**Six-wheeled sidewalk delivery robot**

**Who needs it and why**
- Campuses, scenic sites and factory grounds. Parcels and meals arrive at the gate, and staff walk them the last few hundred metres.
- The robot finds its own way among pedestrians. The recipient takes the goods with no attendant there.
- We plan 500 a year.

**Load and size**
- 30 kg in a weatherproof bay of at least 40 litres, easy to wash out.
- At most 600 mm wide, for 700 mm gates, and 800 mm high.
- Turns round within a 1 m circle, as in a lift.
- At most 65 kg empty, so that two people can lift it into a van.

**Driving**
- 6 km/h top speed.
- An 8-hour shift at a mean of 3 km/h without charging. It must use our sites' 36 V chargers.
- Fully loaded, it climbs and descends 12° ramps, and stays parked on them without power.
- Gets over a 30 mm kerb edge.
- Stops from top speed within 1 m on the level.
- Staff can push it away when it is dead, but passers-by can't.

**The bay and the public**
- The bay opens and shuts by itself, and stays locked on the way.
- Nothing that moves on the bay may squeeze a hand with more than 150 N.
- The locked bay withstands 300 N, up or down, at the middle of the edge where it opens.
- Outdoor use all year, IP54.

**How we build**
- We make light electric vehicles.
- We have no welding shop.
- Any mould must open in two halves, without slides.

The designer's answer:

**What the ramps and the lift ask of six wheels**

Loaded, the robot weighs about 85 kg: 55 kg of its own, which I have to hold, and 30 kg of goods. On 12° that pulls back with 85 × 9.81 × sin 12° = 173 N. Rolling adds some 20 N.

The 1 m circle rules out car-like steering, so the robot must turn about its own middle. Six fixed wheels would do that by scrubbing. With 38% of the weight on the end wheels, 248 mm from the middle, and friction of 0.8, they resist with 63 N m. Two middle wheels 433 mm apart would each need 145 N, or 13.8 N m on a 95 mm radius. Castors with 200 mm wheels each sweep a circle of about 280 mm, which is most of the width for a pair.

I therefore drive only the two middle wheels and put omni wheels at the four corners, whose rollers let them slide sideways. The farthest points, the outer rollers of those wheels, then lie 421 mm from the turning centre.

A bay between the wheels would be low, but the running gear leaves only 214 mm there. At 440 mm length, forty litres would need a depth of some 425 mm, and the battery would have to go up. I stack instead: battery and electronics in a tray from 62 to 232 mm above the floor, a deck at 256 mm, the bay above it, and the roof at 716 mm.

**Keeping the middle wheels on the ground**

On a rigid frame, the driven wheels hang in the air at the foot of a ramp: 248 × tan 12° / 2 = 26 mm. So on each side a rocker joins the front omni wheel and the drive wheel. Its pivot is 90 mm ahead of the drive axle and 158 mm behind the front one, so the drive wheel takes 64% of the rocker's load. A coil-over adds 166 N on a 51 mm lever, 8.5 N m, which moves another 34 N from the front wheel to the drive wheel. I estimate 62% of the loaded weight on the drive pair. At the foot of the ramp a rocker turns about 9° against the body, and it has 12° each way.

The rear wheels share a 25.4 mm square beam on two rubber mounts. Acetal guides on the tray's walls take its drag.

The wheels overhang the pivot, and stub pivots on the 3 mm tray wall would work the sheet. One 25.4 mm shaft of 42CrMo4 runs right through, clamped in a steel block on each wall. Even with half the loaded robot on one rocker, 417 N at 95 mm gives 26 MPa, and a 40 mm step 120 MPa. An arm of each block also holds the damper's post, so that force stays in steel.

**Driving and holding**

A ramp needs (173 + 20) × 0.095 / 2 = 9.2 N m per wheel. Only 15 mm separate rocker and tray, so a geared motor inboard has no room. I use direct-drive hub motors rated at 12 N m, with a 25 N m peak.

Each wheel turns on two 6203 bearings on a fixed axle with a 9 mm bore for the leads. The axle is weakest where its clamping flat leaves the clamp. With half the loaded robot on one drive wheel, 417 N × 66.5 mm over about 317 mm³ gives 87 MPa, in steel of 1,000 MPa. A 40 mm step may give 87 × 120 / 26 = 400 MPa, so fatigue at the flat has to be worked out.

A spring-applied brake of 16 N m acts on each hub. The pair holds 2 × 16 / 0.095 = 337 N against 173 N. A latching release under the skirt takes a triangular key, so staff can push a dead robot. Its switch keeps the drives disabled while it is latched.

Each omni wheel has two rows of twelve rollers, staggered by half a pitch. Pins lie half in each of two glass-filled nylon plates, so both plates leave a two-part mould without slides. The 48,000 roller cores a year are nylon, with TPU moulded over them.

**A frame without welds, shells without slides**

The tray, side rails, deck and top ring are folded 5052 sheet, 2.28 or 3.04 mm thick, screwed into clinch nuts. Four solid 19 mm square bars carry the top ring. Steel yokes spread the loads of the lid's actuator and lock.

The shells are 3 mm PC-ABS, painted. One large shell would need slides for grilles, device holes and bosses. I split the body into nose, lid, two flanks and rear, and the chassis into four covers. Each piece draws in one direction. The upper shells are screwed on from inside, so the locked lid protects them too.

**A lid that moves among hands**

The whole roof lifts 75° about hinges just behind its front edge. Gas springs would open it, but the recipient would have to shut it. A 400 N screw actuator does both in about 4 s. Shut, its lever is 76 mm, which gives 30 N m against some 19 N m of lid. Fully open, the lever is 55 mm and gives 22 N m, when little weight is left to hold.

Its clutch slips at 500 N. At the rear edge, 722 mm from the hinge, that is 53 N, plus about 26 N of the lid's weight. Near the hinge the same clutch would allow far too much. Sensing edges that trip at 10 N therefore line both side seams, and a rounded guard fills the groove under the front edge. Another sensing edge hangs 14 mm from the lid's underside, just inside the bay's front and side rims, for a hand that reaches in from the rear.

A servo turns a claw over a striker pin. The claw has its own pivot screw, so prying doesn't load the servo. The robot drives only while a switch sees it locked. A key lock in the rear wall pulls the claw open by a cord when there is no power.

The tub is foam and lifts out for washing. Its lip presses on the bay's coaming, so spills run inward. Its grips undercut the mould by 7 mm, so they must be cut in afterwards.

**Power, leads and sensors**

The electrics take about 52 W and driving 19 W at the mean speed. Eight hours need 568 Wh, so I buy a 36 V, 20 Ah pack of 720 Wh. One contact of the stop button drops the contactor. The other cuts the driver's enable, the brakes and the actuator.

A planar lidar looks out of a slot in the chassis nose. Three cameras and a depth sensor sit in the nose, and a camera and two sonars watch the rear. Motor leads pass through the hollow axles and loop inside the tray behind a lined slot, which takes the rocker's travel. The leads of the antenna and of the sensing edge under the lid twist along the hinge line.

**Putting it together**

The tray comes first, with shaft, blocks, rear axle, rockers and hub motors. Then come rails, electronics shelf, battery, chassis covers and omni wheels, then deck, uprights and top ring. The flanks go on while the frame is open, then lid and lock, then the rear wall and nose with the lid up, and last the hatch and tub. The electronics on the shelf are reached through that hatch; converter and radio lie below them. The battery comes out downward on its own plate, so the robot has to be raised for that. I accept this because the pack is charged in place.

**Check against the brief**

- Payload: met. 300 N spread over the hatch's 214 mm span gives about 22 MPa of the sheet's 193.
- Bay: met, about 46 litres.
- Width and height: met, 506 mm over the hub caps and 716 mm.
- Turning circle: met, 842 mm.
- Mass: 55 kg as added up; to be weighed.
- 6 km/h: met, 168 rpm at the drive wheels, where 12 N m takes 210 W of each motor's 300 W.
- 8-hour shift: 79% of the pack by estimate; to be tested.
- 36 V charging: the pack is 36 V, and its socket takes 10 A. The chargers' plug, current and final voltage have to be asked of the buyer.
- 12° ramps: torque and parking brake are met. Grip needs friction of about 0.4; to be tested on wet paving.
- 30 mm edge: missed from a standstill, where I expect 20 mm on dry paving and 10 mm on wet. With a run-up at 1 m/s I expect 40 mm; to be tested. At full speed a 40 mm edge would overload the omni wheels' spokes and pins, so the controller slows to 1 m/s first. When the robot stands against an edge, the controller backs it off until the front wheels are 0.6 m away. Reaching 1 m/s at 1 m/s² takes 0.5 m, and the 85 + 20 = 105 N for it need friction of 0.2 at the drive pair. If the rear sensors find no such room, the robot calls staff. The miss stays open: unless a run-up suits the buyer, the wheels must grow. The control of speed and run-up at edges isn't in the model yet.
- Stopping: about 0.5 m on the level at friction 0.5, plus the brakes' closing time; to be tested. Downhill it would run much farther, so the controller limits the speed there.
- Pushing a dead robot: met for staff, with the key. Such keys are sold freely, so against passers-by it must be a coded one.
- Squeezing: about 80 N at the rear edge. Near the hinge it depends on the sensing edges. A hand that reaches in from the rear to the bay's front rim, about 115 mm from the hinge, touches none of those in the seams. Without the edge under the lid it could take over 400 N until the motor's current reverses the lid, and the lid's weight alone, 19 N m, gives 165 N there. That edge reverses the lid too, and after it trips it gives another 7 mm below 100 N. I reckon that the lid runs on for 0.05 s: 25 × 135 / 76 × 0.05 = 2.2 mm at the front rim, and 6.6 mm at 400 mm from the hinge, beyond which the clutch alone holds the squeeze to about 150 N. So on a flat hand I expect less than 100 N up to there, and at most about 150 N beyond. That uses 6.6 of 7 mm and 143 of 150 N, so the clutch's force and the run-on must fall. Fingers hooked over a rim may meet the lid's liner before the edge and still take over 400 N at the front rim, so the target is missed for them. The rim needs a sensing strip of its own. Before release, the force on flat hands and on hooked fingers has to be measured at the front and side rims.
- 300 N on the lid: the lock yoke sees about 130 MPa of its steel's 355, and the deck beside the rear uprights about 110 MPa of 193. The moulded skin is to be tested. Someone who leans as hard on a rear corner loads one upright almost alone, and the deck may yield there, so it needs a steel yoke, as in front.
- IP54: to be tested. For use all year, frost on the pack and summer heat in the electronics have to be worked out.

design.py (build123d, millimetres) builds the pieces and their assembly, and ends with product, the parts list, where each made piece names the folder of its shop programs. Its other words: bodies: what moves as one, the first standing still; joins: how the copies of a body hold; joints: a tree, each at 0 in the pose drawn; stops: copies that meet at the end of a range; loops: pins that close a linkage; rolls: how it runs on the floor; springs: their two ends; cables: drawn only; order: each copy with the way it comes from, and how far; show: about six seconds of the product at work; along: threaded on before the wire is fixed; carries: the load of its use; yearly: how many are made in a year; spec: the ratings, loads, sizes and flows of such a product; drives: what moves each axis; tools: tool points with their payload. Part 1 of 5:

FILE: design.py
"""Six-wheeled sidewalk delivery robot: two hub motors on sprung rockers, four omni wheels, a powered lid.
x runs across, the nose points to -y, and the origin is on the floor, 8 ahead of the drive axle."""

from functools import cache
from math import acos, asin, atan2, copysign, cos, degrees, hypot, radians, sin, sqrt, tan

from build123d import *


def both(half):
    """The corners of a right half, and their mirror images."""
    return [*half, *((-c[0], *c[1:]) for c in reversed(half))]


def box(u0, u1, v0, v1, radius=0):
    return [(u0, v0, radius), (u1, v0, radius), (u1, v1, radius), (u0, v1, radius)]


def ring_of(radius, count, first=0):
    return [(radius * cos(radians(first + 360 * k / count)), radius * sin(radians(first + 360 * k / count))) for k in range(count)]


# Outlines and sections are lists of corners: (u, v), or (u, v, radius) for a round one.

# ---------------------------------------------------------------- axes
DRIVE_Y, DRIVE_X, DRIVE_R = 8, 216.5, 95
AXLE_STEP, OMNI_X, OMNI_R = 248, 217.5, 101.5
FRONT_Y, REAR_Y = DRIVE_Y - AXLE_STEP, DRIVE_Y + AXLE_STEP
PIVOT_Y, PIVOT_Z, ROCK = DRIVE_Y - 90, 98, 12
RING_Z, LINER_Z = 619.5, 640  # top of the frame, underside of the lid's liner
HINGE_Y, HINGE_Z, LID_OPEN = -322, (RING_Z + LINER_Z) / 2, 75
LOCK_Y, LOCK_Z, LOCK_OPEN = 313, 588, 45

# ---------------------------------------------------------------- body shells
WALL, BOSS_FLOOR = 3, 2.3
ROOT_R = WALL / 2  # in the inside corners between walls
GAP, LID_GAP = 1, 2.5  # between shells, and between lid and flank
DRAFT = tan(radians(1.5))
SHUT_DRAFT = tan(radians(4))  # of edges at which a mould's halves shut on each other
CORNER_R, NOSE_FLARE = 55, 2
NOSE_ROWS = [(205, -328, 640, 224), (280, -333, 710, 230), (390, -339, 790, 237), (515, -342, 850, 241), (645, -341, 950, 241)]  # z, tip, bow radius, half width
NOSE_HEM = [(156, 219), (171, 233), (230, 258)]  # lower edge, x and z
BROW_Z, SEAM_Z = 621, 631
SEAM = [(-360, SEAM_Z + 1, 0), (-302, SEAM_Z, 0), (-235, 629, 70), (-205, 619, 0)]  # between lid and nose: y, z and radius
BAND_BOW = 900
BAND = [(-350, 496), (-316, 582, 2), (-337.5, 604.5, 1.5), (-333.5, 611), (-332.5, 650)]  # camera scoop, y and z
BAND_ENDS = [(-350, 171, 205), (-290, 124, 158)]  # y, half width at its foot and at its top
SILL, SILL_Y, SILL_FALL = (190, 632.2, 614.6), -345, 20  # the nose's edge under the brow: half width, z at its ends and in the middle
GUARD_HALF, GUARD_DEPTH, GUARD_LAP, GUARD_NOTCH = 170, 9.5, 8, (99, 134, 622.5, 5.5)  # the notch clears a hinge: its ends, floor and depth
GUARD_LIP = (158, 0.6, 850)  # under the brow's edge, and nowhere thinner than 0.8: half width, setback in the middle, bow radius
EDGE_W, EDGE_RISE, EDGE_FOOT = 7, 6, 9  # the sensing edges: width, and how far they reach above and below the seam
EDGE_X, EDGE_Y, EDGE_INSET = (198, 238), (-293, -221, 331), WALL + 1.2  # inner end on a lamp and outer face on a flank; start of the foot, joint and rear end
OVAL_X, OVAL_Z, OVAL_W, OVAL_H, OVAL_Y = 50, 567, 32, 19, -312
EYE, EYE_Y, EYE_Z = [(20.5, 571, 1), (13, 547.5, 2)], -322, 559  # the middle window, x and z
BEZEL = [(27.5, 581.5), (25.5, 575), (15.5, 543, 5)]  # the upright flat round it: raised above, sunk below
SLIT, SLIT_Y, SLIT_Z = [(29.5, 595.5, 1), (26, 584.5, 1)], -314, 590
SLIT_FRAME, SLIT_RISE = [(36.5, 601.5), (33, 583)], 1.2
WINDOW_T, WINDOW_LAP = 2, 2
LAMP = [(226, SEAM_Z, 1.5), (186, SEAM_Z, 27), (161, 512, 1.8), (217.5, 515.5, 19)]
LAMP_CELLS = [(627.8, 596.8), (595.2, 573.8), (572.2, 551.3), (549.7, 515.3)]  # top and foot of each
LAMP_RIM, LAMP_HOLLOW, LAMP_GROOVE = 3.2, 21, (1.5, 1, 1.5)  # the lens's glue channel: inset, width, depth
REFLECTOR = [(45, 0), (-11, 0, 14), (-35, -45), (45, -45)]  # across the row of LEDs, and behind the cells' floor
LED_X, LED_Z, LED_PITCH, LED_LEAN = 200, 573, 22.7, 7.6
LAMP_FLOOR, LAMP_WALL, LENS_T = -297, 2, 2.5
LAMP_ROOT_R, CELL_R = LAMP_WALL / 2, 1.6  # at the roots of its walls, and in the cells' corners
LAMP_SCREWS = [(150, 528), (175, 500), (205, 502), (163, 606)]
LAMP_EARS = [[(144, 535, 5), (144, 494, 8), (211, 494, 5), (211, 520), (165, 517.5), (168, 535)], [(157, 612, 5), (157, 599, 4), (177.5, 584), (183.5, 612)]]
STAY_X, STAY_Y, STAY_Z, STAY_POSTS, STAY_SCREWS_Y = 197.5, -283, 604, (-22.5, 22.5), (-236, -214)  # the angle that ties a lamp's top to the frame
STAY_SCREWS = [(s * STAY_X, y) for s in (-1, 1) for y in STAY_SCREWS_Y]

ROOF_Z, ROOF_Y, ROOF_ACROSS, ROOF_ALONG = 716, 70, 1100, 2430
LID_HALF, LID_TAIL, LID_TAIL_BOW, LID_TAIL_R, LID_EDGE_R = 243, 400, 700, 36, 9
DOME_Y, DOME_H, DOME_R, DOME_BRIM, DOME_WALL = -290, 22, 23.5, 31, 2

FLANK_Z = 258
FLANK_TOP = [(-242.5, 631), (72, 652), (335, 655)]  # an arc, y and z
FLANK_FOOT_Y, FLANK_R = -266, 80
FLANK_TAIL = [(327, 597), (297, 584, 8), (297, 290, 45), (263, FLANK_Z)]
FLANK_FACE = [(226.5, 240), (236.5, 370, 1500), (242, 520, 1200), (242, 690)]  # x and z
FLANK_BEVEL, BEVEL_BLEND = (4, 15), 50  # in and up, along the top edge
DISH_X, DISH_SLOPE, DISH_BLEND = 222, 0.65, 9
DISH = [(-201, 200), (-201, 561, 70), (190, 592, 2400), (420, 592), (420, 200)]
GRILLE_Y, GRILLE_Z, GRILLE_X, GRILLE_W, GRILLE_H = -229, 331, 229, 44, 50
GRILLE_ROWS, GRILLE_PITCH, GRILLE_SLOT, GRILLE_BRIDGE = 14, 11, 1.9, 2  # staggered rows of short slots
GRILLE_SINK = (-186, 288, 366, 30)  # rear edge, foot, top and lower corner of the flat round the grille
FLANK_SCREWS_Y, FLANK_SCREWS_Z = (-150, 20, 190), (274, 603)

TAIL_BOW = 600
TAIL = [(243, 200), (338, 290, 45), (338, 584, 8), (377, 598, 4), (383, 680)]  # rear wall on the middle line
TAIL_EDGE = [(218, FLANK_Z), (218, 588), (233, 598), (233, 655)]
TAIL_SCREWS_Z = (340, 540)
PANEL_Y, PANEL_Z, PANEL_W, PANEL_H, PANEL_STEP = 341, 490, 190, 76, 62  # flat for stop button, isolator and socket
PANEL_HOLE, PAD_R = 22.3, 19  # for 22 mm control devices
REAR_DEVICES = {"Tail lamp": ([(-140, 540), (140, 540)], 12, 42), "Sonar": ([(-140, 340), (140, 340)], 4, 30), "Rear camera": ([(0, 400)], 8, 30)}  # x and z, height, depth
RELEASE_X, RELEASE_Z, RELEASE_BARREL, RELEASE_ARM = 20, 530, (19, 16, 20), 14  # the key lock that pulls the claw open: diameter, flats, length

# ---------------------------------------------------------------- chassis covers
SIDE_X, SKIRT_Z, SHOULDER_Z, SHOULDER_R = 183, 87, 230, 24
FACE_HALF = 153
SIDE_EDGE_X = FACE_HALF + 1.5
SIDE_PLAN = [(120, -310), (SIDE_X, -286, 27), (SIDE_X, 297, 27), (120, 326)]
LEDGE_X, LEDGE_Z = 226, 256
COVE = [(140, 196), (172, 227, 20), (LEDGE_X + 14, LEDGE_Z)]  # underside of the ledge, x and z
LEDGE_TAIL = [(LEDGE_X, 228), (181, 283)]
ARCH_Z, ARCH_R, ARCH_RISE = 135, 58, 3
AXLE_SLOTS = [(FRONT_Y, 19, 155), (DRIVE_Y, 34, 147), (REAR_Y, 16, 124)]  # y, half width, top
SIDE_SCREWS_Y, SIDE_SCREW_Z = [DRIVE_Y + y for y in (-195, -55, 55, 195)], 221
SIDE_POCKET, SKIRT_NOTCH = box(-266, -250, 222, 228, 2.9), (172, 6)  # y and z; outer end and height
FACE_BOW = 520
FACE = [(-324, 240), (-331, 172, 200), (-322, 115, 200), (-311, 55, 16), (-190, 52)]  # chassis nose, y and z
FACE_EDGE = [(FACE_HALF, 280), (FACE_HALF, 72, 16), (95, 40)]
CHEEK_R, MOUTH_R = 8, 5
FACE_BACK = -262
FACE_KNEE = (-305, 217.2)  # behind it the top edge falls, y and z
CHIN_BOW, CHIN = 1000, [(-305, 150), (-303, 80, 60), (-272, 42)]
MOUTH = [(115, 133, 12), (134, 30)]
SLOT_Z, SLOT_H, SLOT_HALF, SLOT_BACK, SLOT_BACK_HALF = 115, 32, 110, -238, 78
FACE_SINK, FACE_SINK_DEPTH = [(119, 235), (100, 174, 10)], 2.5
BACK = [(302, 270), (303, 232, 4), (335, 229, 20), (334, 110, 60), (316, 55, 14), (220, 52)]  # chassis rear
BACK_FRONT = 278
LIDAR_Y, LIDAR_Z = -267, 104
LIDAR_NOTCH = (25.5, LIDAR_Y - 26, SLOT_Z + SLOT_H / 2 - 4.5)  # half width, front and floor

# ---------------------------------------------------------------- omni wheels
ROLLERS, ROLLER_D, ROLLER_L, ROW_STEP = 12, 25, 35, 26
TREAD_GROOVES, TREAD_PITCH, TREAD_DEPTH = 8, 3.5, 0.5
ROLLER_RING = OMNI_R - ROLLER_D / 2
ROLLER_PLAY, PIN_D, PIN_L, CORE_D = 0.2, 5, 45, 12
PLATE_R, PLATE_WEB, PLATE_H, RIB_T = 75, 4, 12.5, 2.6
HEAD_RING, HEAD_R = 90.5, 9.5  # the round heads between the rollers
OMNI_BOLT_R, OMNI_BOLT_TURN, OMNI_BOLTS = 58, 7.5, 6
OMNI_BEARING = (15, 32, 9, 20.4)  # 6002: bore, outside, width, inner ring
CENTRING = (20, 28, 3)  # the ring that centres the hub plates and the spacer: bore, seat, depth in each plate
CENTRING_TIGHT = 0.1
CAP_R, CAP_FACE_R, CAP_H, CAP_LIP, CAP_WALL, CAP_SCREW_R, CAP_TURN = 64, 54, 10, 3.5, 2, 44.5, 85

# ---------------------------------------------------------------- hub motors; w runs outward from the middle of the tyre
TYRE_W, TYRE_EDGE_R, RIM_R = 45, 17, 78
BOSS_R, BOSS_FACE_R, BOSS_W = 60, 52, 32
BORE_R, RIM_W, FLOOR_W = 70, -17.5, 17
MOTOR_BEARING = (17, 40, 12, 24.4)  # 6203
SEAL = (17, 30, 7)
COVER_W, COVER_IN_W, SPIGOT_W, SPIGOT_D, SPIGOT_FLATS = -24, -21, -45.5, 40, 36
NECK_W, NECK_D, V_RING_GRIP = -35, 48, 0.8
COVER_SCREW_R, COVER_SCREWS = 74, 6
GROOVE_W, GROOVE_WIDE, GROOVE_R = -15.6, 2.65, 68.4  # for a 2 mm O-ring
STACK, COILS, SLOTS, MAGNETS = (-11, 13), 3, 24, 20
STATOR_IN_R, STATOR_R, AIR_GAP, MAGNET_T, MAGNET_GAP = 42, 63, 0.6, 2, 4
END_FLOAT = 0.2  # between the axle's shoulders and the bearings
CARRIER_W, CARRIER_SEAT, CARRIER_HOLES = (-3, 11), 20, (29, 14, 5)
CARRIER_FLANGE = (39, 45, 15)  # the shoulder that the stator is pressed against: inner and outer radius, w of its outer face
STATOR_PIN, STATOR_PIN_W, STATOR_NOTCH = (3, 8), 1, (3.05, 2)  # clocks the stator's teeth to the Hall board
AXLE_D, AXLE_FLAT, AXLE_BORE, AXLE_END_X, WIRE_SLOT = 16, 6.5, 9, 122, (-20.5, -4.5, 8.8)
FLAT_RUNOUT = 6.35  # the radius in which the axle's flat ends, beyond the clamp
HALL_POST_R, HALL_POST_TURN, HALL_POST_H, HALL_BOARD = 36, (60, 120), 12, (22, 65.5, 45)
ENCODER_RING = (24, 31, 2)
BRAKE_D, BRAKE_H, BRAKE_DISC, BRAKE_SCREWS = 100, 31, (20.7, 26), ring_of(36, 6, 30)[:3]
BRAKE_HUB, BRAKE_SPLINE = (21, 31), (23, 25, 18)  # its ends; root and tip radius and teeth
RELEASE_SHAFT, RELEASE_DROP = (11, 15, 72), 30  # the brake's release: diameter, height on the brake, reach of its shroud
RELEASE_KEY, RELEASE_SWITCH = (16, 10), box(44, 62, -4, 16, 2)  # the shroud's mouth and its depth, for an 8 mm triangular key; the case of the release's switch

# ---------------------------------------------------------------- suspension, in the rocker's plane about its pivot
ROCKER_X, ROCKER_T, PIVOT_PLAY = 150, 25.4, 0.25
ROCKER_FRONT, ROCKER_DRIVE = (FRONT_Y - PIVOT_Y, OMNI_R - PIVOT_Z), (DRIVE_Y - PIVOT_Y, DRIVE_R - PIVOT_Z)
ROCKER_LUG, LUG_X, LUG_STEP = (0, 52), 137, 36
ROCKER_PADS = [(-138, 21.5), (90, 42)]  # where the stops meet it
CLAMP_FACE, CLAMP_SCREW, CLAMP_T = ROCKER_DRIVE[1] - AXLE_FLAT + 0.3, 17, 12.7
RAMP_U, RAMP_L, RAMP_BACK = -152.5, 18, 12  # a pad that meets the front stop square
ROCKER_RAMP = [(RAMP_U + u, ROCKER_PADS[0][1] + v, 8) for u, v in ((0, 0), (RAMP_L, RAMP_L * tan(radians(ROCK))), (RAMP_L + RAMP_BACK, 0))]
ROCKER = [(-176, -14.5, 16), (-176, 21.5, 16), *ROCKER_RAMP, (-13, 21.5, 8), (-11, 63, 10), (11, 63, 10), (17, 30, 8), (52, 30, 10), (66, 42, 10), (113, 42, 10),
          (131, 24, 10), (131, CLAMP_FACE, 3), (56, CLAMP_FACE, 8), (28, -28, 20), (-30, -28, 60)]
ROCKER_POCKETS, POCKET_DEPTH = [box(-136, -84, -10, 15, 7), box(-78, -28, -12, 15, 7), box(26, 50, -6, 22, 7)], 19
BUSH = (25, 28, 11.5, 35, 1.5)  # bore, outside, length, flange, flange thickness
SHAFT_D, SHAFT_THREAD = 25.4, 17  # one shaft runs through the tray and carries both rockers
BLOCK = [(19, -29, 3), (19, -6, 8), (47, 12, 5), (47, 34, 5)]  # half of a block that clamps it
BLOCK_T, BLOCK_SLIT, BLOCK_PINCH, BLOCK_SCREWS = 12.7, 2, -21, [(u, 21) for u in (-35, -13, 13, 35)]
PILOT_D, PILOT_DEPTH, THROUGH_D, WASHER_D, WASHER_T = 16, 8, 8.5, 24, 3.04
POST_Y, POST_Z, POST_D, EYE_W = -188, 172, 20, 10
POST_U, POST_V, SHANK_D, SHANK_L = POST_Y - PIVOT_Y, POST_Z - PIVOT_Z, 12, 12  # the damper's post stands in an arm of the block
BLOCK_ARM = [(-13, 34, 8), (-27, 61, 12), (POST_U - POST_D / 2, POST_V + 15, 10), (POST_U - POST_D / 2, POST_V - 8, 10), (-47, 44, 8)]
DAMPER_L = hypot(PIVOT_Y + ROCKER_LUG[0] - POST_Y, PIVOT_Z + ROCKER_LUG[1] - POST_Z)
SPRING_D, SPRING_WIRE, SPRING_COILS, SPRING_FREE, SPRING_SEAT = 29, 3.5, 7, 81, 21  # 166 N, which press the drive wheel down with 8.5 N m
STOP_D, STOP_H, STOP_W, STOP_SCREWS = 20, 15, 40, [(-11, 27), (11, 27)]
STOP_Z = [PIVOT_Z + v / cos(radians(ROCK)) + (abs(u) + STOP_D * 0.36) * tan(radians(ROCK)) + STOP_H for u, v in ROCKER_PADS]  # a rocker swings free until its travel ends
BEAM_THREAD, CLAMP_THREAD, COVER_THREAD, POST_THREAD = 31, 17, 11, 16  # tapped lengths
BEAM, MOUNT_X, MOUNT_D, MOUNT_H = 25.4, 72, 40, 30
MOUNT_Z = OMNI_R + BEAM / 2 + MOUNT_H
GUIDE, GUIDE_T, GUIDE_PLAY, GUIDE_TRAVEL = box(-42, 30, -30, 44, 5), 9.53, 0.3, 5  # about the rear axle
GUIDE_HOLES = [(-32, -18), (-32, 35), (8, 35)]
GUIDE_SCREWS = [(REAR_Y + u, OMNI_R + v) for u, v in GUIDE_HOLES]

# ---------------------------------------------------------------- frame
THICK, THIN = 3.04, 2.28  # sheet; the inside radius of a bend is one thickness
HEAVY, HEAVY_BEND, YOKE_T = 4.76, 9.5, 7.94  # steel plate, its inside radius, and the plate of the yokes
TRAY_X, TRAY_Z, TRAY_TOP, TRAY_Y = 110, 62, 232, (-255, 276)
LIP_X, LIP_Z, RAIL_Z, RAIL_L, RAIL_SCREWS = 163, 208, 214, 526, [(DRIVE_Y + 95 * k, 223) for k in range(-2, 3)]
FLOOR_Z, INSIDE_X = TRAY_Z + THICK, TRAY_X - THICK
DECK_Z = LEDGE_Z + THIN
YOKE_Z, TUB_Z = DECK_Z + YOKE_T, DECK_Z + THIN  # top of the deck's yoke and of its hatch
FLANGE_X, FLANGE_Y, FLANGE_H, PLAN_X = 210, (-190, 222), 27, 204
DECK_SCREW_X, DECK_SCREWS_Y, HATCH_SCREWS_Y = 135, [DRIVE_Y + 253 * k for k in (-1, 1)], [DRIVE_Y + 173 * k for k in (-1, 0, 1)]
YOKE_SCREWS, DECK_SCREWS = ([(s * DECK_SCREW_X, y) for s in (-1, 1)] for y in DECK_SCREWS_Y)
HATCH_SCREWS = [(s * DECK_SCREW_X, y) for s in (-1, 1) for y in HATCH_SCREWS_Y]
DECK_FRONT, HATCH_X, HATCH_Y, HATCH_LAP = -294, 147, (-196, 236), 10
UPRIGHT, INSERT_FLANGE = 19.05, (8, 1)  # square bar; diameter and thickness of the flange by which a shell's insert bears on it
FRONT_POST, REAR_POST = (110, -282), (194, 245)
POSTS = [(s * x, y) for x, y in (FRONT_POST, REAR_POST) for s in (-1, 1)]
DOWEL, DOWEL_STEP, DOWEL_HOLE = (3, 16), 6.2, (3.2, 9)  # a pin in a yoke enters a hole in the end of each upright and clocks it
DOWELS = [(x, y - copysign(DOWEL_STEP, y)) for x, y in POSTS]
NOSE_SCREWS_Z = (300, 480)
DUCTS, DUCT_D = [(-60, -266), (60, -266)], 25
BAY, BAY_R = (172, -203, 258), 30  # the opening under the lid: half width, front, rear
TUB_WALL, TUB_FLOOR, TUB_GAP, TUB_POCKET = 10, 13, 1.5, (12, 3.2)
TUB_LIP, TUB_SQUEEZE, TUB_GRIP = (3, 15), 0.8, (90, 30, 7)  # thickness and height; length, height and depth of a grip
COAMING_T, COAMING_H, COAMING_GAP, GASKET_W, GASKET_H = 6.35, 15.875, 0.5, 6, 6.4
LINER = [(150, -300, 20), (222, -255, 20), (222, 312, 20), (110, 350, 20)]
LID_FRAME_T, LID_FRAME_OPENING = 6.35, [(196, -185, 30), (196, 272, 60)]
RIM_EDGE, RIM_LEAD, RIM_PLUG = (11, 10, 14, 230), (16 - BAY[0], -120), 6  # the sensing edge under the lid: inset from the bay, width, height and rear end; where its lead goes up, and the hole for that
LID_LEADS = [(0, DOME_Y), (-18, DOME_Y)]  # where the leads of the antenna and of that edge leave the lid
LID_SCREWS = [(s * x, y) for x, y in [(70, -286), (206, -200), (209, 30), (206, 280), (60, 332)] for s in (-1, 1)]
LID_SLOT = (8.6, 5.8)  # the front pair of screws sets the lid's skin; the others stand in slots, which take the scatter of its shrinkage (ISO 273 coarse)
FORK_W, ROD_EYE_W, HINGE_PIN_D, HINGE_HOLE = 36, 29.4, 4.95, 5.2
LUG_T, LUG_H, LUG_PLAY, KNUCKLE_R = 12.7, 12, 0.3, 5.75
HINGE_SCREWS, DRIVER_D = (FRONT_POST[1] - HINGE_Y, 61, 82), 11  # behind the pin; the frame takes the first and the last, the lid the last two
LEVER_Y, LEVER_Z, FOOT_Z, STRIKER_Z = -246, 597, 288, 624
ACTUATOR_L, STROKE, SPARE_STROKE = LEVER_Z - FOOT_Z, 105, 6  # the lid meets its stops before the rod is right in
FORK_SCREWS, LEVER_SCREW = 11, (31, 24)
SERVO_X, SERVO_HOLES, SERVO_CASE = 29.7, [(u, v) for u in (-34.85, 14.65) for v in (-5, 5)], (-30.3, 10.1, 20)
HORN_R, HORN_Z, HORN_PIN = 20, (13.5, 16.5), (6, 15)
LOCK_SCREWS_Y, LOCK_SCREW_STEP = (276, 290), 16
CLAW_T, HOOK = 9.53, STRIKER_Z - LOCK_Z + 2.7  # the hook's flat lies square to the pull, and its ramp draws the lid down
CLAW = [(-7.5, -37, 3), (7.5, -37, 3), (12, -2, 4), (20, 2, 3), (20, 11, 3), (13, 15, 4), (13, 45, 6), (-11, 45, 2),
        (-11, HOOK + 2.8, 1), (-4, HOOK, 3), (4.5, HOOK, 1.5), (4.5, 24, 5), (-11, 6, 12)]
CLAW_EYE, CORD_HOLE = (15.5, 6.5), 3  # for the release cord
SWITCH_D, SWITCH_L = 8, 30  # M8 x 1
SWITCH_GAPS = {"Proximity switch": 1, "Lid switch": 2.5}  # the lid's switch is sure to 4.8, so it sees a lid that only lies on the gasket
LID_STOPS, LID_STOP_H, LID_STOP_STUD = [(s * x, y) for x, y in ((80, 282), (186, 265)) for s in (-1, 1)], LINER_Z - RING_Z - YOKE_T, 6  # on the lock yoke, under the lid's frame
LID_SWITCH, CLAW_SWITCH = (-50, 283), (LOCK_Y + 5, LOCK_Z - 31)  # x and y under the liner; y and z beside the locked claw's tail
BRACE_Y, BRACE_Z, BRACE_SCREWS, BRACE_SCREW_Z = (-296, 311), (145, 198, 220), (51, 76), 207
COVER_BOSSES = [(x, z) for x in (-72, 72) for z in (155, 200)]
LIDAR_TOP, LIDAR_SCREWS, LIDAR_HANG = 166, [(-15, 8), (15, 8), (0, 18)], [(-17, 200), (17, 200)]
AXLE_BRACKET_Y, AXLE_BRACKET_SCREWS = (228, 276), [(y, MOUNT_Z + 27) for y in (240, 264)]
CAMERA_Y, CAMERA_SCREWS = -296, [(-82, 560), (82, 560)]
CAMERAS, CAMERA_HOLES, DEPTH_HOLES = [(-OVAL_X, OVAL_Z), (0, EYE_Z), (OVAL_X, OVAL_Z)], [(-10, -10), (10, 10)], [(-28, 0), (28, 0)]
LENS_R, LENS_L, DEPTH_NOSE, LENS_SEAL_W = 7, 12, box(-22.5, 22.5, -4.5, 4.5, 2), 1.8
LENS_SEALS = {"Lens seal": 2, "Middle lens seal": 16, "Depth seal": 5}  # free lengths of the foam that keeps water and dust from between each lens and its window

# ---------------------------------------------------------------- electrics
BATTERY, BATTERY_Y, BATTERY_INSERTS = (150, 260, 72), 68, [(x, y) for x in (-55, 55) for y in (-105, 105)]
BELLY, BELLY_OPENING = box(-100, 100, -74, 247, 8), box(-78, 78, -65, 238, 5)  # the battery passes with its plugs in
BELLY_SCREWS = [(x, BATTERY_Y + y) for x in (-90, 90) for y in (-115, 0, 115)]
SHELF_Z, SHELF_Y, SHELF_SCREWS = 152, (-172, 212), [(-150, 137), (190, 137)]
SHELF_DUCTS = [(-85, DRIVE_Y), (85, DRIVE_Y)]
EAR_T = 2
UNITS = {  # middle of its foot (x, y, z), size, ear holes, and sockets on its top
    "Computer": ((0, -115, SHELF_Z), (130, 100, 42), [(x, y) for x in (-72, 72) for y in (-35, 35)],
                 {"link": (-38, 40), "power": (-2, 40), "rear camera": (30, 40), "sonar": (52, 40),
                  "camera 1": (-52, -38), "camera 2": (-36, -38), "depth": (-20, -38), "lidar": (0, -38), "radio": (28, -38), "camera 3": (52, -38)}),
    "Motor driver": ((0, 100, SHELF_Z), (130, 76, 30), [(x, y) for x in (-72, 72) for y in (-26, 26)],
                     {"phases -1": (-54, -26), "hall -1": (-38, -26), "can": (12, -26), "hall 1": (38, -26), "phases 1": (54, -26), "plus": (-54, 20), "aux": (-20, 20), "minus": (8, 20)}),
    "Contactor": ((-48, 182, SHELF_Z), (56, 44, 40), [(-35, 0), (35, 0)], {"out": (-6, 8), "in": (-20, 8), "tap": (-20, -12), "bypass": (-6, -12), "coil": (16, -12)}),
    "Precharge resistor": ((-48, 149, SHELF_Z), (28, 16, 14), [(-21, 0), (21, 0)], {"in": (-7, 0), "out": (7, 0)}),
    "Fuse holder": ((58, 182, SHELF_Z), (56, 26, 24), [(-35, 0), (35, 0)], {"in": (-18, 0), "out": (18, 0)}),
    "Fuse block": ((51, 152, SHELF_Z), (56, 26, 24), [(-35, 0), (35, 0)], {"tap in": (-21, 0), "tap out": (-7, 0), "charge in": (7, 0), "charge out": (21, 0)}),
    "Converter": ((-52, -180, FLOOR_Z), (74, 74, 32), [(-44, 0), (44, 0)], {"in": (-24, -18), "out": (-12, -18)}),
    "Radio": ((52, -180, FLOOR_Z), (74, 84, 26), [(-44, 0), (44, 0)], {"data": (-24, -20), "antenna": (12, -28), "mobile": (28, -28)})}
SOCKET = (10, 8, 6)
FINS = {"Computer": (0, 58), "Motor driver": (-3, 32), "Converter": (12, 30)}  # middle and length
BOARD_T, MAIN_BOARD, MAIN_POSTS, MAIN_Z = 1.6, (130, 100), [(x, y) for x in (-60, 60) for y in (-45, 45)], SHELF_Z - THIN + 10
PLUGS = {"supply": (-46, -42), "computer": (-30, -42), "link": (-14, -42), "lamp -1": (4, -42), "lamp 1": (20, -42), "actuator": (40, -42),
         "rim": (-58, -32), "speaker -1": (-58, -20), "speaker 1": (58, -20), "edge -1": (-58, -6), "edge 1": (58, -6), "brake -1": (-58, 8), "brake 1": (58, 8), "lid": (-58, 24), "claw": (58, 24),
         "contactor": (-38, 42), "can": (-20, 42), "stop": (4, 42), "servo": (28, 42), "tail": (44, 42)}
HOOD, HOOD_EARS, LEAD_D = (138, 108, 45), [(x, y) for x in (-77, 77) for y in (-42, 42)], 10
HOOD_FEET, HOOD_TAPE = 2.2, (4, 3.2)  # the feet set the squeeze of the foam tape
POWER_PLUGS = ("supply", "computer", "stop")
BATTERY_RISER, REAR_RISER = 221, 280  # where cables rise behind the battery and behind the tub
BATTERY_LOOP = (-84, 146.5)  # x and z that bound the slack of the battery's leads
LAMP_BOARD, LAMP_BOARD_HOLE, LAMP_POST = (22, 98), 44, 5.5
AERIAL, AERIAL_Y, AERIAL_Z = (22, 110, 5), -120, 490  # the mobile antenna, on the left flank and away from metal
CLINCH = {4: (5.4, 7.9, 2), 5: (6.4, 8.7, 2), 8: (10.5, 12.7, 5.5)}  # hole, body and height of a self-clinching nut
CORE_LEAD, LEAD_STEP = 3, 1.8
MOTOR_LEADS = [(u * LEAD_STEP, v * LEAD_STEP) for v in (-1, 1) for u in (-1, 1)]  # in the axle's bore: three phase cores of 2.5 mm2 in FEP, and the Hall lead
LEAD_SLOT, TRIM_T, TRIM_TOP = box(DRIVE_Y - 12, DRIVE_Y + 12, 72, 141, 8), 1, 125  # in the tray's wall
LOOP_Y, LOOP_Z = 85, 128  # far end and top of the slack in a motor's leads
CLEAR = {2: 2.4, 3: 3.4, 4: 4.5, 5: 5.5, 6: 6.6, 8: 9}


# ================================================================ sketching aids
UP, DOWN = (Align.CENTER, Align.CENTER, Align.MIN), (Align.CENTER, Align.CENTER, Align.MAX)


def outline(corners, inset=0.0):
    """A flat face through corners (u, v) or (u, v, radius), drawn in by inset."""
    points = [Vector(c[0], c[1]) for c in corners]
    after = points[1:] + points[:1]
    hand = copysign(1, sum(a.cross(b).Z for a, b in zip(points, after)))
    runs = []
    for k, corner in enumerate(corners):
        come, go = (points[k] - points[k - 1]).normalized(), (after[k] - points[k]).normalized()
        at = points[k] + Vector(-come.Y - go.Y, come.X + go.X) * (hand * inset / (1 + come.dot(go)))
        if len(corner) < 3 or not corner[2]:
            runs.append([at])
            continue
        radius, half = max(corner[2] - inset * hand * copysign(1, come.cross(go).Z), 0.4), acos(come.dot(go)) / 2
        runs.append([at - come * radius * tan(half), at + (go - come).normalized() * radius * (1 / cos(half) - 1), at + go * radius * tan(half)])
    edges = []
    for run, following in zip(runs, runs[1:] + runs[:1]):
        edges += [Edge.make_three_point_arc(*run)] if len(run) > 1 else []
        edges.append(Edge.make_line(run[-1], following[0]))
    face = Face(Wire(edges))
    return face if hand > 0 else -face


def front(y):
    """The sketch plane across the robot at y: u is x, v is z."""
    return Plane.XZ.offset(-y)


def side(x):
    """The sketch plane along the robot at x: u is y, v is z."""
    return Plane.YZ.offset(x)


def level(z):
    return Plane.XY.offset(z)


def prism(plane, face, way):
    return Solid.extrude(plane * face, Vector(way))


def taper(*sections, ruled=True):
    """A loft through (plane, face) pairs."""
    return Solid.make_loft([(plane * face).outer_wire() for plane, face in sections], ruled)


def bowed(profile, axis_y, span=30):
    """A (y, z) profile swung to both sides about an upright axis."""
    axis = Axis((0, axis_y, 0), (0, 0, 1))
    blended = Face(Wire([edge.to_splines() if edge.geom_type == GeomType.CIRCLE and edge.radius < 10 else edge for edge in profile.edges()]))
    return Solid.revolve((side(0) * blended).rotate(axis, -span), 2 * span, axis)


def bowed_plan(tip, bow, half, radius, end, inset=0.0, flare=0):
    """A plan with a bowed front at y = tip and round corners, whose sides run back to y = end."""
    centre_x, reach, lean = half - radius, radius - inset, radians(flare)
    centre = Vector(centre_x, tip + bow - sqrt((bow - radius) ** 2 - centre_x ** 2))
    start = atan2(centre.Y - tip - bow, centre_x)
    a, b, c = (centre + Vector(cos(t), sin(t)) * reach for t in (start, (start - lean) / 2, -lean))
    d = Vector(c.X + (end - c.Y) * tan(lean), end)
    left = lambda p: Vector(-p.X, p.Y)
    arc, line = Edge.make_three_point_arc, Edge.make_line
    return Face(Wire([arc(left(a), (0, tip + inset), a), arc(a, b, c), line(c, d), line(d, left(d)), line(left(d), left(c)), arc(left(c), left(b), left(a))]))


def drafted(corners, y0, y1, inset=0.0, slope=DRAFT):
    """A front-view outline that is true at y0 and grows by slope on its way to y1."""
    return taper((front(y0), outline(corners, inset)), (front(y1), outline(corners, inset - abs(y1 - y0) * slope)))


def blunted(body, way, radius):
    """The body with a radius round the face that lies furthest along way."""
    end = max(body.faces(), key=lambda face: face.center().dot(Vector(way)))
    return body.solid().fillet(radius, end.edges())


def folded(path, thick):
    """The section of a bent sheet: path follows one face, and the metal lies to its left."""
    points, inner = [Vector(*p) for p in path], HEAVY_BEND if thick == HEAVY else thick
    ways = [(b - a).normalized() for a, b in zip(points, points[1:])]
    near, far = [], []
    for at, come, go in zip(points, ways[:1] + ways, ways + ways[-1:]):
        turn = round(come.cross(go).Z)
        back = at + Vector(-come.Y - go.Y, come.X + go.X) * (thick / (1 + come.dot(go)))
        near.append((at.X, at.Y, {1: inner + thick, -1: inner, 0: 0}[turn]))
        far.append((back.X, back.Y, {1: inner, -1: inner + thick, 0: 0}[turn]))
    return outline(near + far[::-1])


def spun(section, plane=Plane.XY):
    """An (r, z) section revolved about the plane's z."""
    return plane * Solid.revolve(Plane.XZ * outline(section), 360, Axis.Z)


def holes(plane, points, d, depth=None):
    """Holes in the piece being built: from the plane down to depth, or right through."""
    with Locations(*(plane.location * Pos(*p) for p in points)):
        Cylinder(d / 2, depth or 2000, align=DOWN if depth else Align.CENTER, mode=Mode.SUBTRACT)


def drilled(plane, points, d, depth, tap=0, thread=0):
    """Blind holes that end in the drill's point; a tapped length is drawn at the thread's diameter."""
    mouth = [(tap / 2, 0), (tap / 2, -thread), (d / 2, -thread)] if tap else [(d / 2, 0)]
    for p in points:
        add(spun([(0, 0), *mouth, (d / 2, -depth), (0, -depth - 0.3 * d)], plane.shift_origin(plane.from_local_coords(p))), mode=Mode.SUBTRACT)


def bosses(points, way, form, d=9, bore=5, grip=9, core=4.5):
    """Screw bosses on the inside of a shell, from their tops along way to the wall, cored down to it."""
    tops = [Plane(point, z_dir=way) for point in points]
    hole = [(0, 0), (bore / 2, 0), (bore / 2, grip), *([(core / 2, grip), (core / 2 - 0.9, 70), (0, 70)] if core else [(0, grip)])]
    add([spun([(0, 0), (d / 2, 0), (d / 2 + 0.7, 70), (0, 70)], top) & form for top in tops])
    add([spun(hole, top) & form for top in tops], mode=Mode.SUBTRACT)


def mirrored(part):
    with BuildPart() as other:
        add(part.mirror(Plane.YZ))
    return other.part


# ================================================================ outer forms
# Each takes a depth t under the surface: 0 gives the outside, WALL the room behind it.
# A crease is rounded on its hollow side: a valley on the outside, a ridge in the room behind it.
@cache
def body_form(t):
    return taper(*((level(z), bowed_plan(tip, bow, half, CORNER_R, -150 + t, t, NOSE_FLARE)) for z, tip, bow, half in NOSE_ROWS), ruled=False)


@cache
def scoop(t):
    """What the camera band takes out of the nose."""
    with BuildPart() as cut:
        add(bowed(outline([*BAND, (-380, BAND[-1][1]), (-380, BAND[0][1])], -t), BAND[1][0] + BAND_BOW, 14))
        add(taper(*((front(y), outline(both([(foot, 490), (top, 645)]), -1.3 * t)) for y, foot, top in BAND_ENDS)), mode=Mode.INTERSECT)
        if 0 <= t < BOSS_FLOOR:
            fillet(cut.edges(Select.NEW).filter_by(lambda e: abs(e.center().X) > 100 and e.center().Y > BAND[0][0] + 2 and BAND[0][1] + 4 < e.center().Z < LINER_Z), ROOT_R)
    return cut.part


def oval(x, wider=0.0, lower=0.0, higher=0.0, radius=OVAL_H / 2 - 0.1):
    return box(x - OVAL_W / 2 - wider, x + OVAL_W / 2 + wider, OVAL_Z - OVAL_H / 2 - lower, OVAL_Z + OVAL_H / 2 + higher, radius)


@cache
def nose_form(t):
    with BuildPart() as form:
        add(body_form(t))
        add(scoop(t), mode=Mode.SUBTRACT)
        if t == WALL:
            fillet(form.edges(Select.NEW).filter_by(lambda e: abs(e.center().X) > 150 and EYE_Z < e.center().Z < BROW_Z), ROOT_R)
        for x in (-OVAL_X, OVAL_X):
            pocket = taper((front(OVAL_Y - 30), outline(oval(x, 9, 12, 8, 8), -t)), (front(OVAL_Y + t), outline(oval(x, 4, 2, 6, 4), -t)))
            add(blunted(pocket, (0, 1, 0), ROOT_R), mode=Mode.SUBTRACT)
            if t == WALL:
                fillet(form.edges(Select.NEW), ROOT_R)
        add(drafted(both(BEZEL[::2]), EYE_Y + t, EYE_Y + t + 11, 0.6 * t - 1.5, 0.3))
        add(drafted(both(BEZEL[1:]), EYE_Y + t, EYE_Y - 20, -0.8 * t, 0.2), mode=Mode.SUBTRACT)
        add(taper((front(SLIT_Y - 30), outline(both(SLIT), -t - 1)), (front(SLIT_Y + t), outline(both(SLIT), -t))), mode=Mode.SUBTRACT)
    return form.part


def lamp_notch(inset, hand=1):
    """The lamp's outline, widening inward."""
    return drafted([(hand * c[0], *c[1:]) for c in LAMP], -335, -280, inset + 15 * DRAFT)


def flank_outline(grow=0.0, tail=FLANK_TAIL):
    top = [(y - k * grow, z + grow) for (y, z), k in zip(FLANK_TOP, (1, 0, 0))]
    with BuildSketch() as sketch:
        with BuildLine():
            ThreePointArc(*top)
            Polyline(top[-1], *(c[:2] for c in tail), (FLANK_FOOT_Y - grow, FLANK_Z - grow), top[0])
        make_face()
        for y, z, radius in [(*top[0], FLANK_R + grow), *(c for c in tail if len(c) > 2)]:
            fillet(sketch.vertices().sort_by_distance((y, z, 0))[0], radius)
    return sketch.face()


def beside_flank(grow):
    """The flank's outline, right across the robot and on to the rear."""
    return prism(side(-270), flank_outline(grow, [(450, FLANK_TOP[-1][1] + grow), (450, FLANK_Z - grow)]), (540, 0, 0))


def brow(grow):
    """The tongue of the lid between the lamps."""
    return drafted(box(-204, 204, BROW_Z - grow, 660), -345, -285, 0, DRAFT / 2)


def brow_reach(x):
    """How far the brow's lower edge lies from the hinge."""
    _, tip, bow, _ = NOSE_ROWS[-1]
    return hypot(tip + bow - sqrt(bow ** 2 - x ** 2) - HINGE_Y, BROW_Z - HINGE_Z)


def over_sill():
    """All that lies above the nose's edge under the brow. That edge follows the brow's path at 1.5, too close for a finger."""
    half, ends, middle = SILL
    with BuildSketch() as sketch:
        with BuildLine():
            arc = ThreePointArc((-half, ends), (0, middle), (half, ends))
            Polyline(arc @ 1, (half, 660), (-half, 660), arc @ 0)
        make_face()
    return prism(front(SILL_Y), sketch.face(), Vector(0, 1, -tan(radians(SILL_FALL))) * 34)


def under_seam(rise):
    return prism(side(-270), outline([*((y, z + rise, r) for y, z, r in SEAM), (SEAM[-1][0], 190), (SEAM[0][0], 190)]), (540, 0, 0))


def under_hem(drop):
    """All that lies below the nose's lower edge."""
    return drafted(both([*NOSE_HEM, (262, NOSE_HEM[-1][1] + 13.5), (262, 60)]), -345, -195, drop + 35 * DRAFT / 2, DRAFT / 2)


@cache
def crown(t):
    """All that lies under the roof, which is crowned both ways."""
    sag = ROOF_ACROSS - t - sqrt((ROOF_ACROSS - t) ** 2 - 280 ** 2)
    axis = Axis((0, ROOF_Y, ROOF_Z - ROOF_ALONG), (1, 0, 0))
    with BuildSketch(front(ROOF_Y)) as section:
        with BuildLine():
            arc = ThreePointArc((-280, ROOF_Z - t - sag), (0, ROOF_Z - t), (280, ROOF_Z - t - sag))
            Polyline(arc @ 1, (280, 500), (-280, 500), arc @ 0)
        make_face()
    return Solid.revolve(section.sketch.face().rotate(axis, -12), 24, axis)


@cache
def lid_form(t):
    _, tip, bow, _ = NOSE_ROWS[-1]
    with BuildPart() as form:
        with BuildSketch(level(BROW_Z - 15)):
            add(bowed_plan(tip, bow, LID_HALF, CORNER_R, 0, t - 15 * DRAFT))
            add(bowed_plan(-LID_TAIL, LID_TAIL_BOW, LID_HALF, LID_TAIL_R, 0, t - 15 * DRAFT).rotate(Axis.Z, 180))
        extrude(amount=130, taper=degrees(DRAFT))
        add(crown(t), mode=Mode.INTERSECT)
        fillet(form.faces().sort_by(Axis.Z)[-1].edges(), LID_EDGE_R - t)
    return form.part


ROOF_SLOPE = asin((ROOF_Y - DOME_Y) / ROOF_ALONG)
DOME_SEAT = Plane((0, DOME_Y, ROOF_Z - ROOF_ALONG * (1 - cos(ROOF_SLOPE)) + 0.3), (0, cos(ROOF_SLOPE), sin(ROOF_SLOPE)), (0, -sin(ROOF_SLOPE), cos(ROOF_SLOPE)))


@cache
def flank_form(t):
    (run, rise), (rear, foot, top, corner) = FLANK_BEVEL, GRILLE_SINK
    with BuildPart() as form:
        add(prism(front(-310), outline([*FLANK_FACE, (150, FLANK_FACE[-1][1]), (150, FLANK_FACE[0][1])], t), (0, 700, 0)))
        with BuildSketch(side(FLANK_FACE[-1][0] + run - t), mode=Mode.PRIVATE) as bevel:
            with BuildLine():
                arc = ThreePointArc(*((y, z - 2 * rise) for y, z in [(-330, 621.5), FLANK_TOP[1], (410, 653.5)]))
                Polyline(arc @ 1, (410, 760), (-330, 760), arc @ 0)
            make_face()
        add(Solid.extrude(bevel.sketch.face(), Vector(-run, 0, rise) * 8), mode=Mode.SUBTRACT)
        fillet(max(form.edges(Select.NEW).filter_by(lambda e: e.center().X > FLANK_FACE[-1][0] - t - 0.1), key=lambda e: e.length), BEVEL_BLEND - t)
        dish = taper((side(DISH_X - t), outline(DISH, 18 * DISH_SLOPE - 0.55 * t)), (side(DISH_X + 24), outline(DISH, -6 * DISH_SLOPE - 1.2 * t)))
        add(blunted(dish, (-1, 0, 0), ROOT_R + t), mode=Mode.SUBTRACT)
        fillet(form.edges(Select.NEW).filter_by(lambda e: e.center().Z > FLANK_Z and e.center().Y < 380), DISH_BLEND - t)
        sink = lambda down, up: outline([(-320, foot - down), (rear, foot - down, corner), (rear, top + up), (-320, top + up)], -0.5 * t)
        add(taper((side(GRILLE_X - t), sink(0, 0)), (side(GRILLE_X + 12 - t), sink(12, 18))), mode=Mode.SUBTRACT)
    return form.part


TAIL_SCREWS = [(s * REAR_POST[0], REAR_POST[1] + UPRIGHT / 2 + INSERT_FLANGE[1], z) for s in (-1, 1) for z in TAIL_SCREWS_Z]


def rear_seats(*names):
    """The middles of the round flats that carry these devices on the bowed rear wall."""
    return [Vector(x, TAIL[1][0] + 1 - TAIL_BOW + sqrt(TAIL_BOW ** 2 - max(abs(x) - PAD_R, 0) ** 2), z) for name in names for x, z in REAR_DEVICES[name][0]]


@cache
def tail_form(t):
    with BuildPart() as form:
        add(bowed(outline([*TAIL, (150, TAIL[-1][1]), (150, TAIL[0][1])], t), TAIL[1][0] - TAIL_BOW, 38))
        pad = box(-PANEL_W / 2, PANEL_W / 2, PANEL_Z - PANEL_H / 2, RELEASE_Z + PAD_R, 14)
        cone = [(0, -t), (PAD_R - 0.7 * t, -t), (PAD_R + 8 - 0.7 * t, -20 - t), (0, -20 - t)]
        flats = [drafted(pad, PANEL_Y - t, PANEL_Y - 20 - t, 0.7 * t, 0.4), *(spun(cone, Plane(seat, z_dir=(0, 1, 0))) for seat in rear_seats(*REAR_DEVICES))]
        if t < WALL:
            add(flats)
            fillet(form.edges(Select.NEW), ROOT_R)
        else:
            add([blunted(flat, (0, 1, 0), ROOT_R) for flat in flats])
    return form.part


@cache
def side_form(t):
    (x0, y0), (x1, y1) = LEDGE_TAIL
    with BuildPart() as form:
        add(prism(level(20), outline(both(SIDE_PLAN), t), (0, 0, SHOULDER_Z - 20 - t)))
        fillet(form.faces().sort_by(Axis.Z)[-1].edges().filter_by(lambda e: e.center().X > 100), SHOULDER_R - t)
        with BuildPart() as ledge:
            add(prism(front(-340), outline([*COVE, (COVE[-1][0], 290), (100, 290), (100, COVE[0][1])], t), (0, 680, 0)))
            with BuildSketch(level(180)):
                add(bowed_plan(NOSE_ROWS[0][1] - 1, NOSE_ROWS[0][2], LEDGE_X, CORNER_R, 330, t))
                add(outline([(2 * x0 - x1, -400), (2 * x0 - x1, 2 * y0 - y1), (x1, y1), (0, y1 + x1 * SHUT_DRAFT), (0, -400)], t), mode=Mode.INTERSECT)
            extrude(amount=120, mode=Mode.INTERSECT)
            if t == WALL:
                fillet(ledge.edges().filter_by(lambda e: e.center().X > COVE[0][0] + 5 and e.center().Z < 280 and e.length < 500), ROOT_R)
        if t < WALL:
            fillet(form.edges(Select.NEW).filter_by(lambda e: e.center().X > FACE_HALF and e.center().Y < y1), ROOT_R)
        arch = [(DRIVE_Y - ARCH_R, 30), (DRIVE_Y + ARCH_R, 30), (DRIVE_Y + ARCH_R, ARCH_Z + ARCH_R, ARCH_R - 1), (DRIVE_Y - ARCH_R, ARCH_Z + ARCH_R, ARCH_R - 1)]
        add(taper((side(SIDE_X - 1 - t), outline(arch, 0.4 * t - 4)), (side(SIDE_X + ARCH_RISE - t), outline(arch, 0.4 * t))))
        for y in SIDE_SCREWS_Y:
            add(spun([(0, -t), (4.3 + 0.8 * t, -t), (4.7 + 0.8 * t, 20), (0, 20)], Plane((LIP_X + WALL, y, SIDE_SCREW_Z), z_dir=(1, 0, 0))), mode=Mode.SUBTRACT)
        add(taper((side(LIP_X + WALL + 1 - t), outline(SIDE_POCKET, -0.8 * t)), (side(SIDE_X), outline(SIDE_POCKET, -0.8 * t - 0.4))), mode=Mode.SUBTRACT)
    return form.part

@cache
def face_skin(t):
    return bowed(outline([*FACE, (FACE[-1][0], FACE[0][1])], t), FACE[1][0] + FACE_BOW, 28)


def lidar_slot(t):
    section = lambda half, high: outline(box(-half, half, SLOT_Z - high / 2, SLOT_Z + high / 2, 6), -t)
    return taper((front(-308), section(SLOT_HALF, SLOT_H)), (front(SLOT_BACK + t), section(SLOT_BACK_HALF, SLOT_H - 4)))


@cache
def face_form(t):
    with BuildPart() as form:
        add(face_skin(t))
        add(drafted(both(FACE_EDGE), -340, -200, t + 36 * DRAFT), mode=Mode.INTERSECT)
        fillet(form.edges().filter_by(lambda e: abs(e.center().X) > 100 and e.center().Y < -210 and e.center().Z < SHOULDER_Z), CHEEK_R - t)
        with BuildPart(mode=Mode.SUBTRACT) as mouth:
            add(drafted(both(MOUTH), -255, -345, 3 - t, 0.06))
            add(bowed(outline([*CHIN, (-200, CHIN[-1][1]), (-200, CHIN[0][1])], t), CHIN[0][0] + CHIN_BOW, 12), mode=Mode.SUBTRACT)
            fillet(mouth.edges(Select.NEW).filter_by(lambda e: e.center().Z > 60), ROOT_R + t)
        fillet(form.edges(Select.NEW), MOUTH_R - t)
        with BuildPart(mode=Mode.PRIVATE) as sink:
            add(drafted(both(FACE_SINK), -290, -345, -t, 0.15))
            add(face_skin(t + FACE_SINK_DEPTH), mode=Mode.SUBTRACT)
            if t < WALL:
                fillet(sink.edges(Select.NEW).filter_by(lambda e: e.center().Z < SHOULDER_Z), ROOT_R)
        for recess in (sink.part, blunted(lidar_slot(t), (0, 1, 0), ROOT_R + t)):
            add(recess, mode=Mode.SUBTRACT)
            if t == WALL:
                fillet(form.edges(Select.NEW).filter_by(lambda e: e.center().Z < SHOULDER_Z), ROOT_R)
    return form.part


@cache
def back_form(t):
    with BuildPart() as form:
        add(bowed(outline([*BACK, (BACK[-1][0], BACK[0][1])], t), BACK[2][0] - TAIL_BOW, 22))
        add(drafted(both(FACE_EDGE), 345, 230, t + 45 * DRAFT), mode=Mode.INTERSECT)
        fillet(form.edges(Select.NEW).filter_by(lambda e: e.center().Y > 240 and e.center().Z < LEDGE_Z), ROOT_R + WALL - t)
    return form.part


# ================================================================ moulded shells
NOSE_SCREWS = [(s * FRONT_POST[0], FRONT_POST[1] - UPRIGHT / 2 - INSERT_FLANGE[1], z) for s in (-1, 1) for z in NOSE_SCREWS_Z]
FLANK_SCREWS = [(y, z) for y in FLANK_SCREWS_Y for z in FLANK_SCREWS_Z]


@cache
def make_nose():
    with BuildPart() as nose:
        add(nose_form(0))
        with BuildPart():  # the raised frame of the slit
            add(drafted(both(SLIT_FRAME), -340, -310))
            add(scoop(1), mode=Mode.INTERSECT)
            add(scoop(-SLIT_RISE), mode=Mode.SUBTRACT)
            add(taper((front(SLIT_Y - 30), outline(both(SLIT), -1)), (front(SLIT_Y), outline(both(SLIT)))), mode=Mode.SUBTRACT)
        add(nose_form(WALL), mode=Mode.SUBTRACT)
        bosses([*NOSE_SCREWS, *((x, CAMERA_Y, z) for x, z in CAMERA_SCREWS)], (0, -1, 0), nose_form(BOSS_FLOOR))
        bosses([(s * x, LAMP_FLOOR, z) for s in (-1, 1) for x, z in LAMP_SCREWS], (0, -1, 0), nose_form(BOSS_FLOOR), 5.6, 2.3, 11, 0)
        add(under_seam(-GAP / 2), mode=Mode.INTERSECT)
        for edge in (beside_flank(GAP), brow(1.5), over_sill(), under_hem(0), lamp_notch(0), lamp_notch(0, -1)):
            add(edge, mode=Mode.SUBTRACT)
        for y, window in [(OVAL_Y, oval(-OVAL_X)), (OVAL_Y, oval(OVAL_X)), (EYE_Y, both(EYE))]:
            add(drafted(window, y - 0.5, y + WALL + 0.5), mode=Mode.SUBTRACT)
        add(drafted(both(SLIT), SLIT_Y - 0.5, SLIT_Y + WALL + 0.5, 0.8), mode=Mode.SUBTRACT)
    return nose.part


@cache
def make_lid():
    with BuildPart() as lid:
        add(lid_form(0))
        add(spun([(0, -2), (DOME_BRIM + 1, -2), (DOME_BRIM, 0), (0, 0)], DOME_SEAT))
        add(lid_form(WALL), mode=Mode.SUBTRACT)
        for edge in (under_seam(GAP / 2) - brow(0), beside_flank(LID_GAP), lamp_notch(-GAP), lamp_notch(-GAP, -1)):
            add(edge, mode=Mode.SUBTRACT)
        bosses([(x, y, LINER_Z + THIN + LID_FRAME_T) for x, y in LID_SCREWS], (0, 0, 1), crown(BOSS_FLOOR), 10, 6, 9, 5.6)
        with Locations(DOME_SEAT.origin):
            Cone(4.2, 4, 12, mode=Mode.SUBTRACT)  # antenna lead
    return lid.part


@cache
def make_brow_guard():
    """Fills the groove under the brow. Its face is round about the hinge, so the gap to the nose stays small as the lid turns"""
    _, tip, bow, _ = NOSE_ROWS[-1]
    (inner, outer, floor, thin), (lip, setback, lip_bow) = GUARD_NOTCH, GUARD_LIP
    plan = lambda inset: bowed_plan(tip, bow, LID_HALF, CORNER_R, 0, inset)
    with BuildPart() as guard:
        with BuildSketch(front(HINGE_Y)):
            with BuildLine():
                face = Spline(*((GUARD_HALF * k / 5, HINGE_Z + brow_reach(GUARD_HALF * k / 5)) for k in range(-5, 6)))
                Polyline(face @ 1, (GUARD_HALF, HINGE_Z), (-GUARD_HALF, HINGE_Z), face @ 0)
            make_face()
        revolve(axis=Axis((0, HINGE_Y, HINGE_Z), (1, 0, 0)))
        extrude(level(BROW_Z + GUARD_LAP) * bowed_plan(tip + setback, lip_bow, LID_HALF, CORNER_R, 0), -30, mode=Mode.INTERSECT)
        extrude(level(BROW_Z) * plan(GUARD_DEPTH), 30, both=True, mode=Mode.SUBTRACT)
        with BuildPart(mode=Mode.SUBTRACT):
            add(brow(0))
            with Locations(*((s * GUARD_HALF, HINGE_Y, BROW_Z) for s in (-1, 1))):
                Box(2 * (GUARD_HALF - lip), 30, 20)
            add(lid_form(WALL), mode=Mode.SUBTRACT)
        with BuildPart(mode=Mode.SUBTRACT):
            with Locations(*((s * (inner + outer) / 2, HINGE_Y, floor) for s in (-1, 1))):
                Box(outer - inner, 60, 50)
            extrude(level(floor) * (plan(-1) - plan(thin)), -30, mode=Mode.SUBTRACT)
    return guard.part


def grille_slots():
    """Middle and length of each slot; those at the oval's rim are cut short."""
    for k in range(GRILLE_ROWS):
        v = (2 * k + 1) / GRILLE_ROWS - 1
        half, reach = GRILLE_W / 2 * sqrt(1 - v * v), (GRILLE_PITCH - GRILLE_BRIDGE) / 2
        for u in (GRILLE_PITCH * (n + k % 2 / 2) for n in range(-2, 3)):
            start, end = max(u - reach, -half), min(u + reach, half)
            if end - start > 1.3 * GRILLE_SLOT:
                yield (GRILLE_Y + (start + end) / 2, GRILLE_Z + v * GRILLE_H / 2), end - start


@cache
def make_left_flank():
    with BuildPart() as flank:
        add(flank_form(0))
        add(flank_form(WALL), mode=Mode.SUBTRACT)
        add(prism(side(200), flank_outline(), (60, 0, 0)), mode=Mode.INTERSECT)
        bosses([(FLANGE_X, y, z) for y, z in FLANK_SCREWS], (1, 0, 0), flank_form(BOSS_FLOOR))
        with BuildSketch(side(GRILLE_X + 1)):
            for middle, long in grille_slots():
                with Locations(middle):
                    SlotOverall(long, GRILLE_SLOT)
        extrude(amount=-WALL - 1, mode=Mode.SUBTRACT)
    return flank.part


@cache
def make_right_flank():
    return mirrored(make_left_flank())


@cache
def make_rear_shell():
    """Screwed on from inside, like the other shells, so that the locked lid keeps it on."""
    d, flats, _ = RELEASE_BARREL
    with BuildPart() as shell:
        add(tail_form(0))
        add(tail_form(WALL), mode=Mode.SUBTRACT)
        add(drafted(both(TAIL_EDGE), 245, 395, 50 * DRAFT / 2, DRAFT / 2), mode=Mode.INTERSECT)
        bosses(TAIL_SCREWS, (0, 1, 0), tail_form(BOSS_FLOOR))
        for x, y, z in [(-PANEL_STEP, PANEL_Y, PANEL_Z), (0, PANEL_Y, PANEL_Z), *rear_seats(*REAR_DEVICES)]:
            holes(front(y - WALL - 1), [(x, z)], PANEL_HOLE, WALL + 2)
        holes(front(PANEL_Y - WALL - 1), [(PANEL_STEP, PANEL_Z)], 16.2, WALL + 2)  # M16 socket
        with BuildSketch(front(PANEL_Y)), Locations((RELEASE_X, RELEASE_Z)):  # 19 mm cam lock
            Circle(d / 2 + 0.1)
            Rectangle(2 * d, flats + 0.2, mode=Mode.INTERSECT)
        extrude(amount=WALL, mode=Mode.SUBTRACT)
    return shell.part


@cache
def make_left_chassis_side():
    x, high = SKIRT_NOTCH
    hem = [(SIDE_EDGE_X, SKIRT_Z + high + 0.5), (x, SKIRT_Z + high), (x, SKIRT_Z + 0.2), (SIDE_X - WALL - 0.5, SKIRT_Z)]
    with BuildPart() as cover:
        add(side_form(0))
        add(side_form(WALL), mode=Mode.SUBTRACT)
        add(prism(front(-360), outline([*hem, (260, SKIRT_Z), (260, LEDGE_Z + 1), (SIDE_EDGE_X, LEDGE_Z - 1)]), (0, 720, 0)), mode=Mode.INTERSECT)
        add(Solid.make_box(300, 100, 100, Plane((0, FLANK_FOOT_Y + 8 - 100, 180))) - under_hem(1.2), mode=Mode.SUBTRACT)
        for y, half, top in AXLE_SLOTS:
            add(prism(side(SIDE_X - 8), outline([(y - half, 60), (y + half, 60), (y + half, top, half - 1), (y - half, top, half - 1)]), (16, 0, 0)), mode=Mode.SUBTRACT)
        holes(side(LIP_X + WALL + 1), [(y, SIDE_SCREW_Z) for y in SIDE_SCREWS_Y], CLEAR[4], WALL + 2)
    return cover.part


@cache
def make_right_chassis_side():
    return mirrored(make_left_chassis_side())


def over_cheeks():
    """All that lies above the chassis nose's side walls."""
    y, z = FACE_KNEE
    return prism(side(-200), outline([(y, z), (y + 100, z - 100 * SHUT_DRAFT), (y + 100, 260), (y, 260)]), (400, 0, 0))


def lidar_notch():
    """The lidar hangs through the slot's roof."""
    half, y, z = LIDAR_NOTCH
    return prism(level(z), outline(both([(half, y, 25), (half + 70 * SHUT_DRAFT, y + 70)])), (0, 0, 12))


@cache
def make_chassis_nose():
    with BuildPart() as cover:
        add(face_form(0))
        add(face_form(WALL), mode=Mode.SUBTRACT)
        with BuildPart(mode=Mode.INTERSECT):
            add(drafted(box(-200, 200, 20, NOSE_HEM[0][1] - 2.5), FACE_BACK, -345, 0, DRAFT / 2))
            add(lidar_slot(WALL + 1))
        bosses([(x, BRACE_Y[0], z) for x, z in COVER_BOSSES], (0, -1, 0), face_form(BOSS_FLOOR))
        add([over_cheeks(), lidar_notch()], mode=Mode.SUBTRACT)
    return cover.part


@cache
def make_chassis_rear():
    with BuildPart() as cover:
        add(back_form(0))
        add(back_form(WALL), mode=Mode.SUBTRACT)
        add(drafted(box(-200, 200, 20, LEDGE_Z), BACK_FRONT, 345, 0, DRAFT / 2), mode=Mode.INTERSECT)
        bosses([(x, BRACE_Y[1], z) for x, z in COVER_BOSSES], (0, 1, 0), back_form(BOSS_FLOOR))
    return cover.part
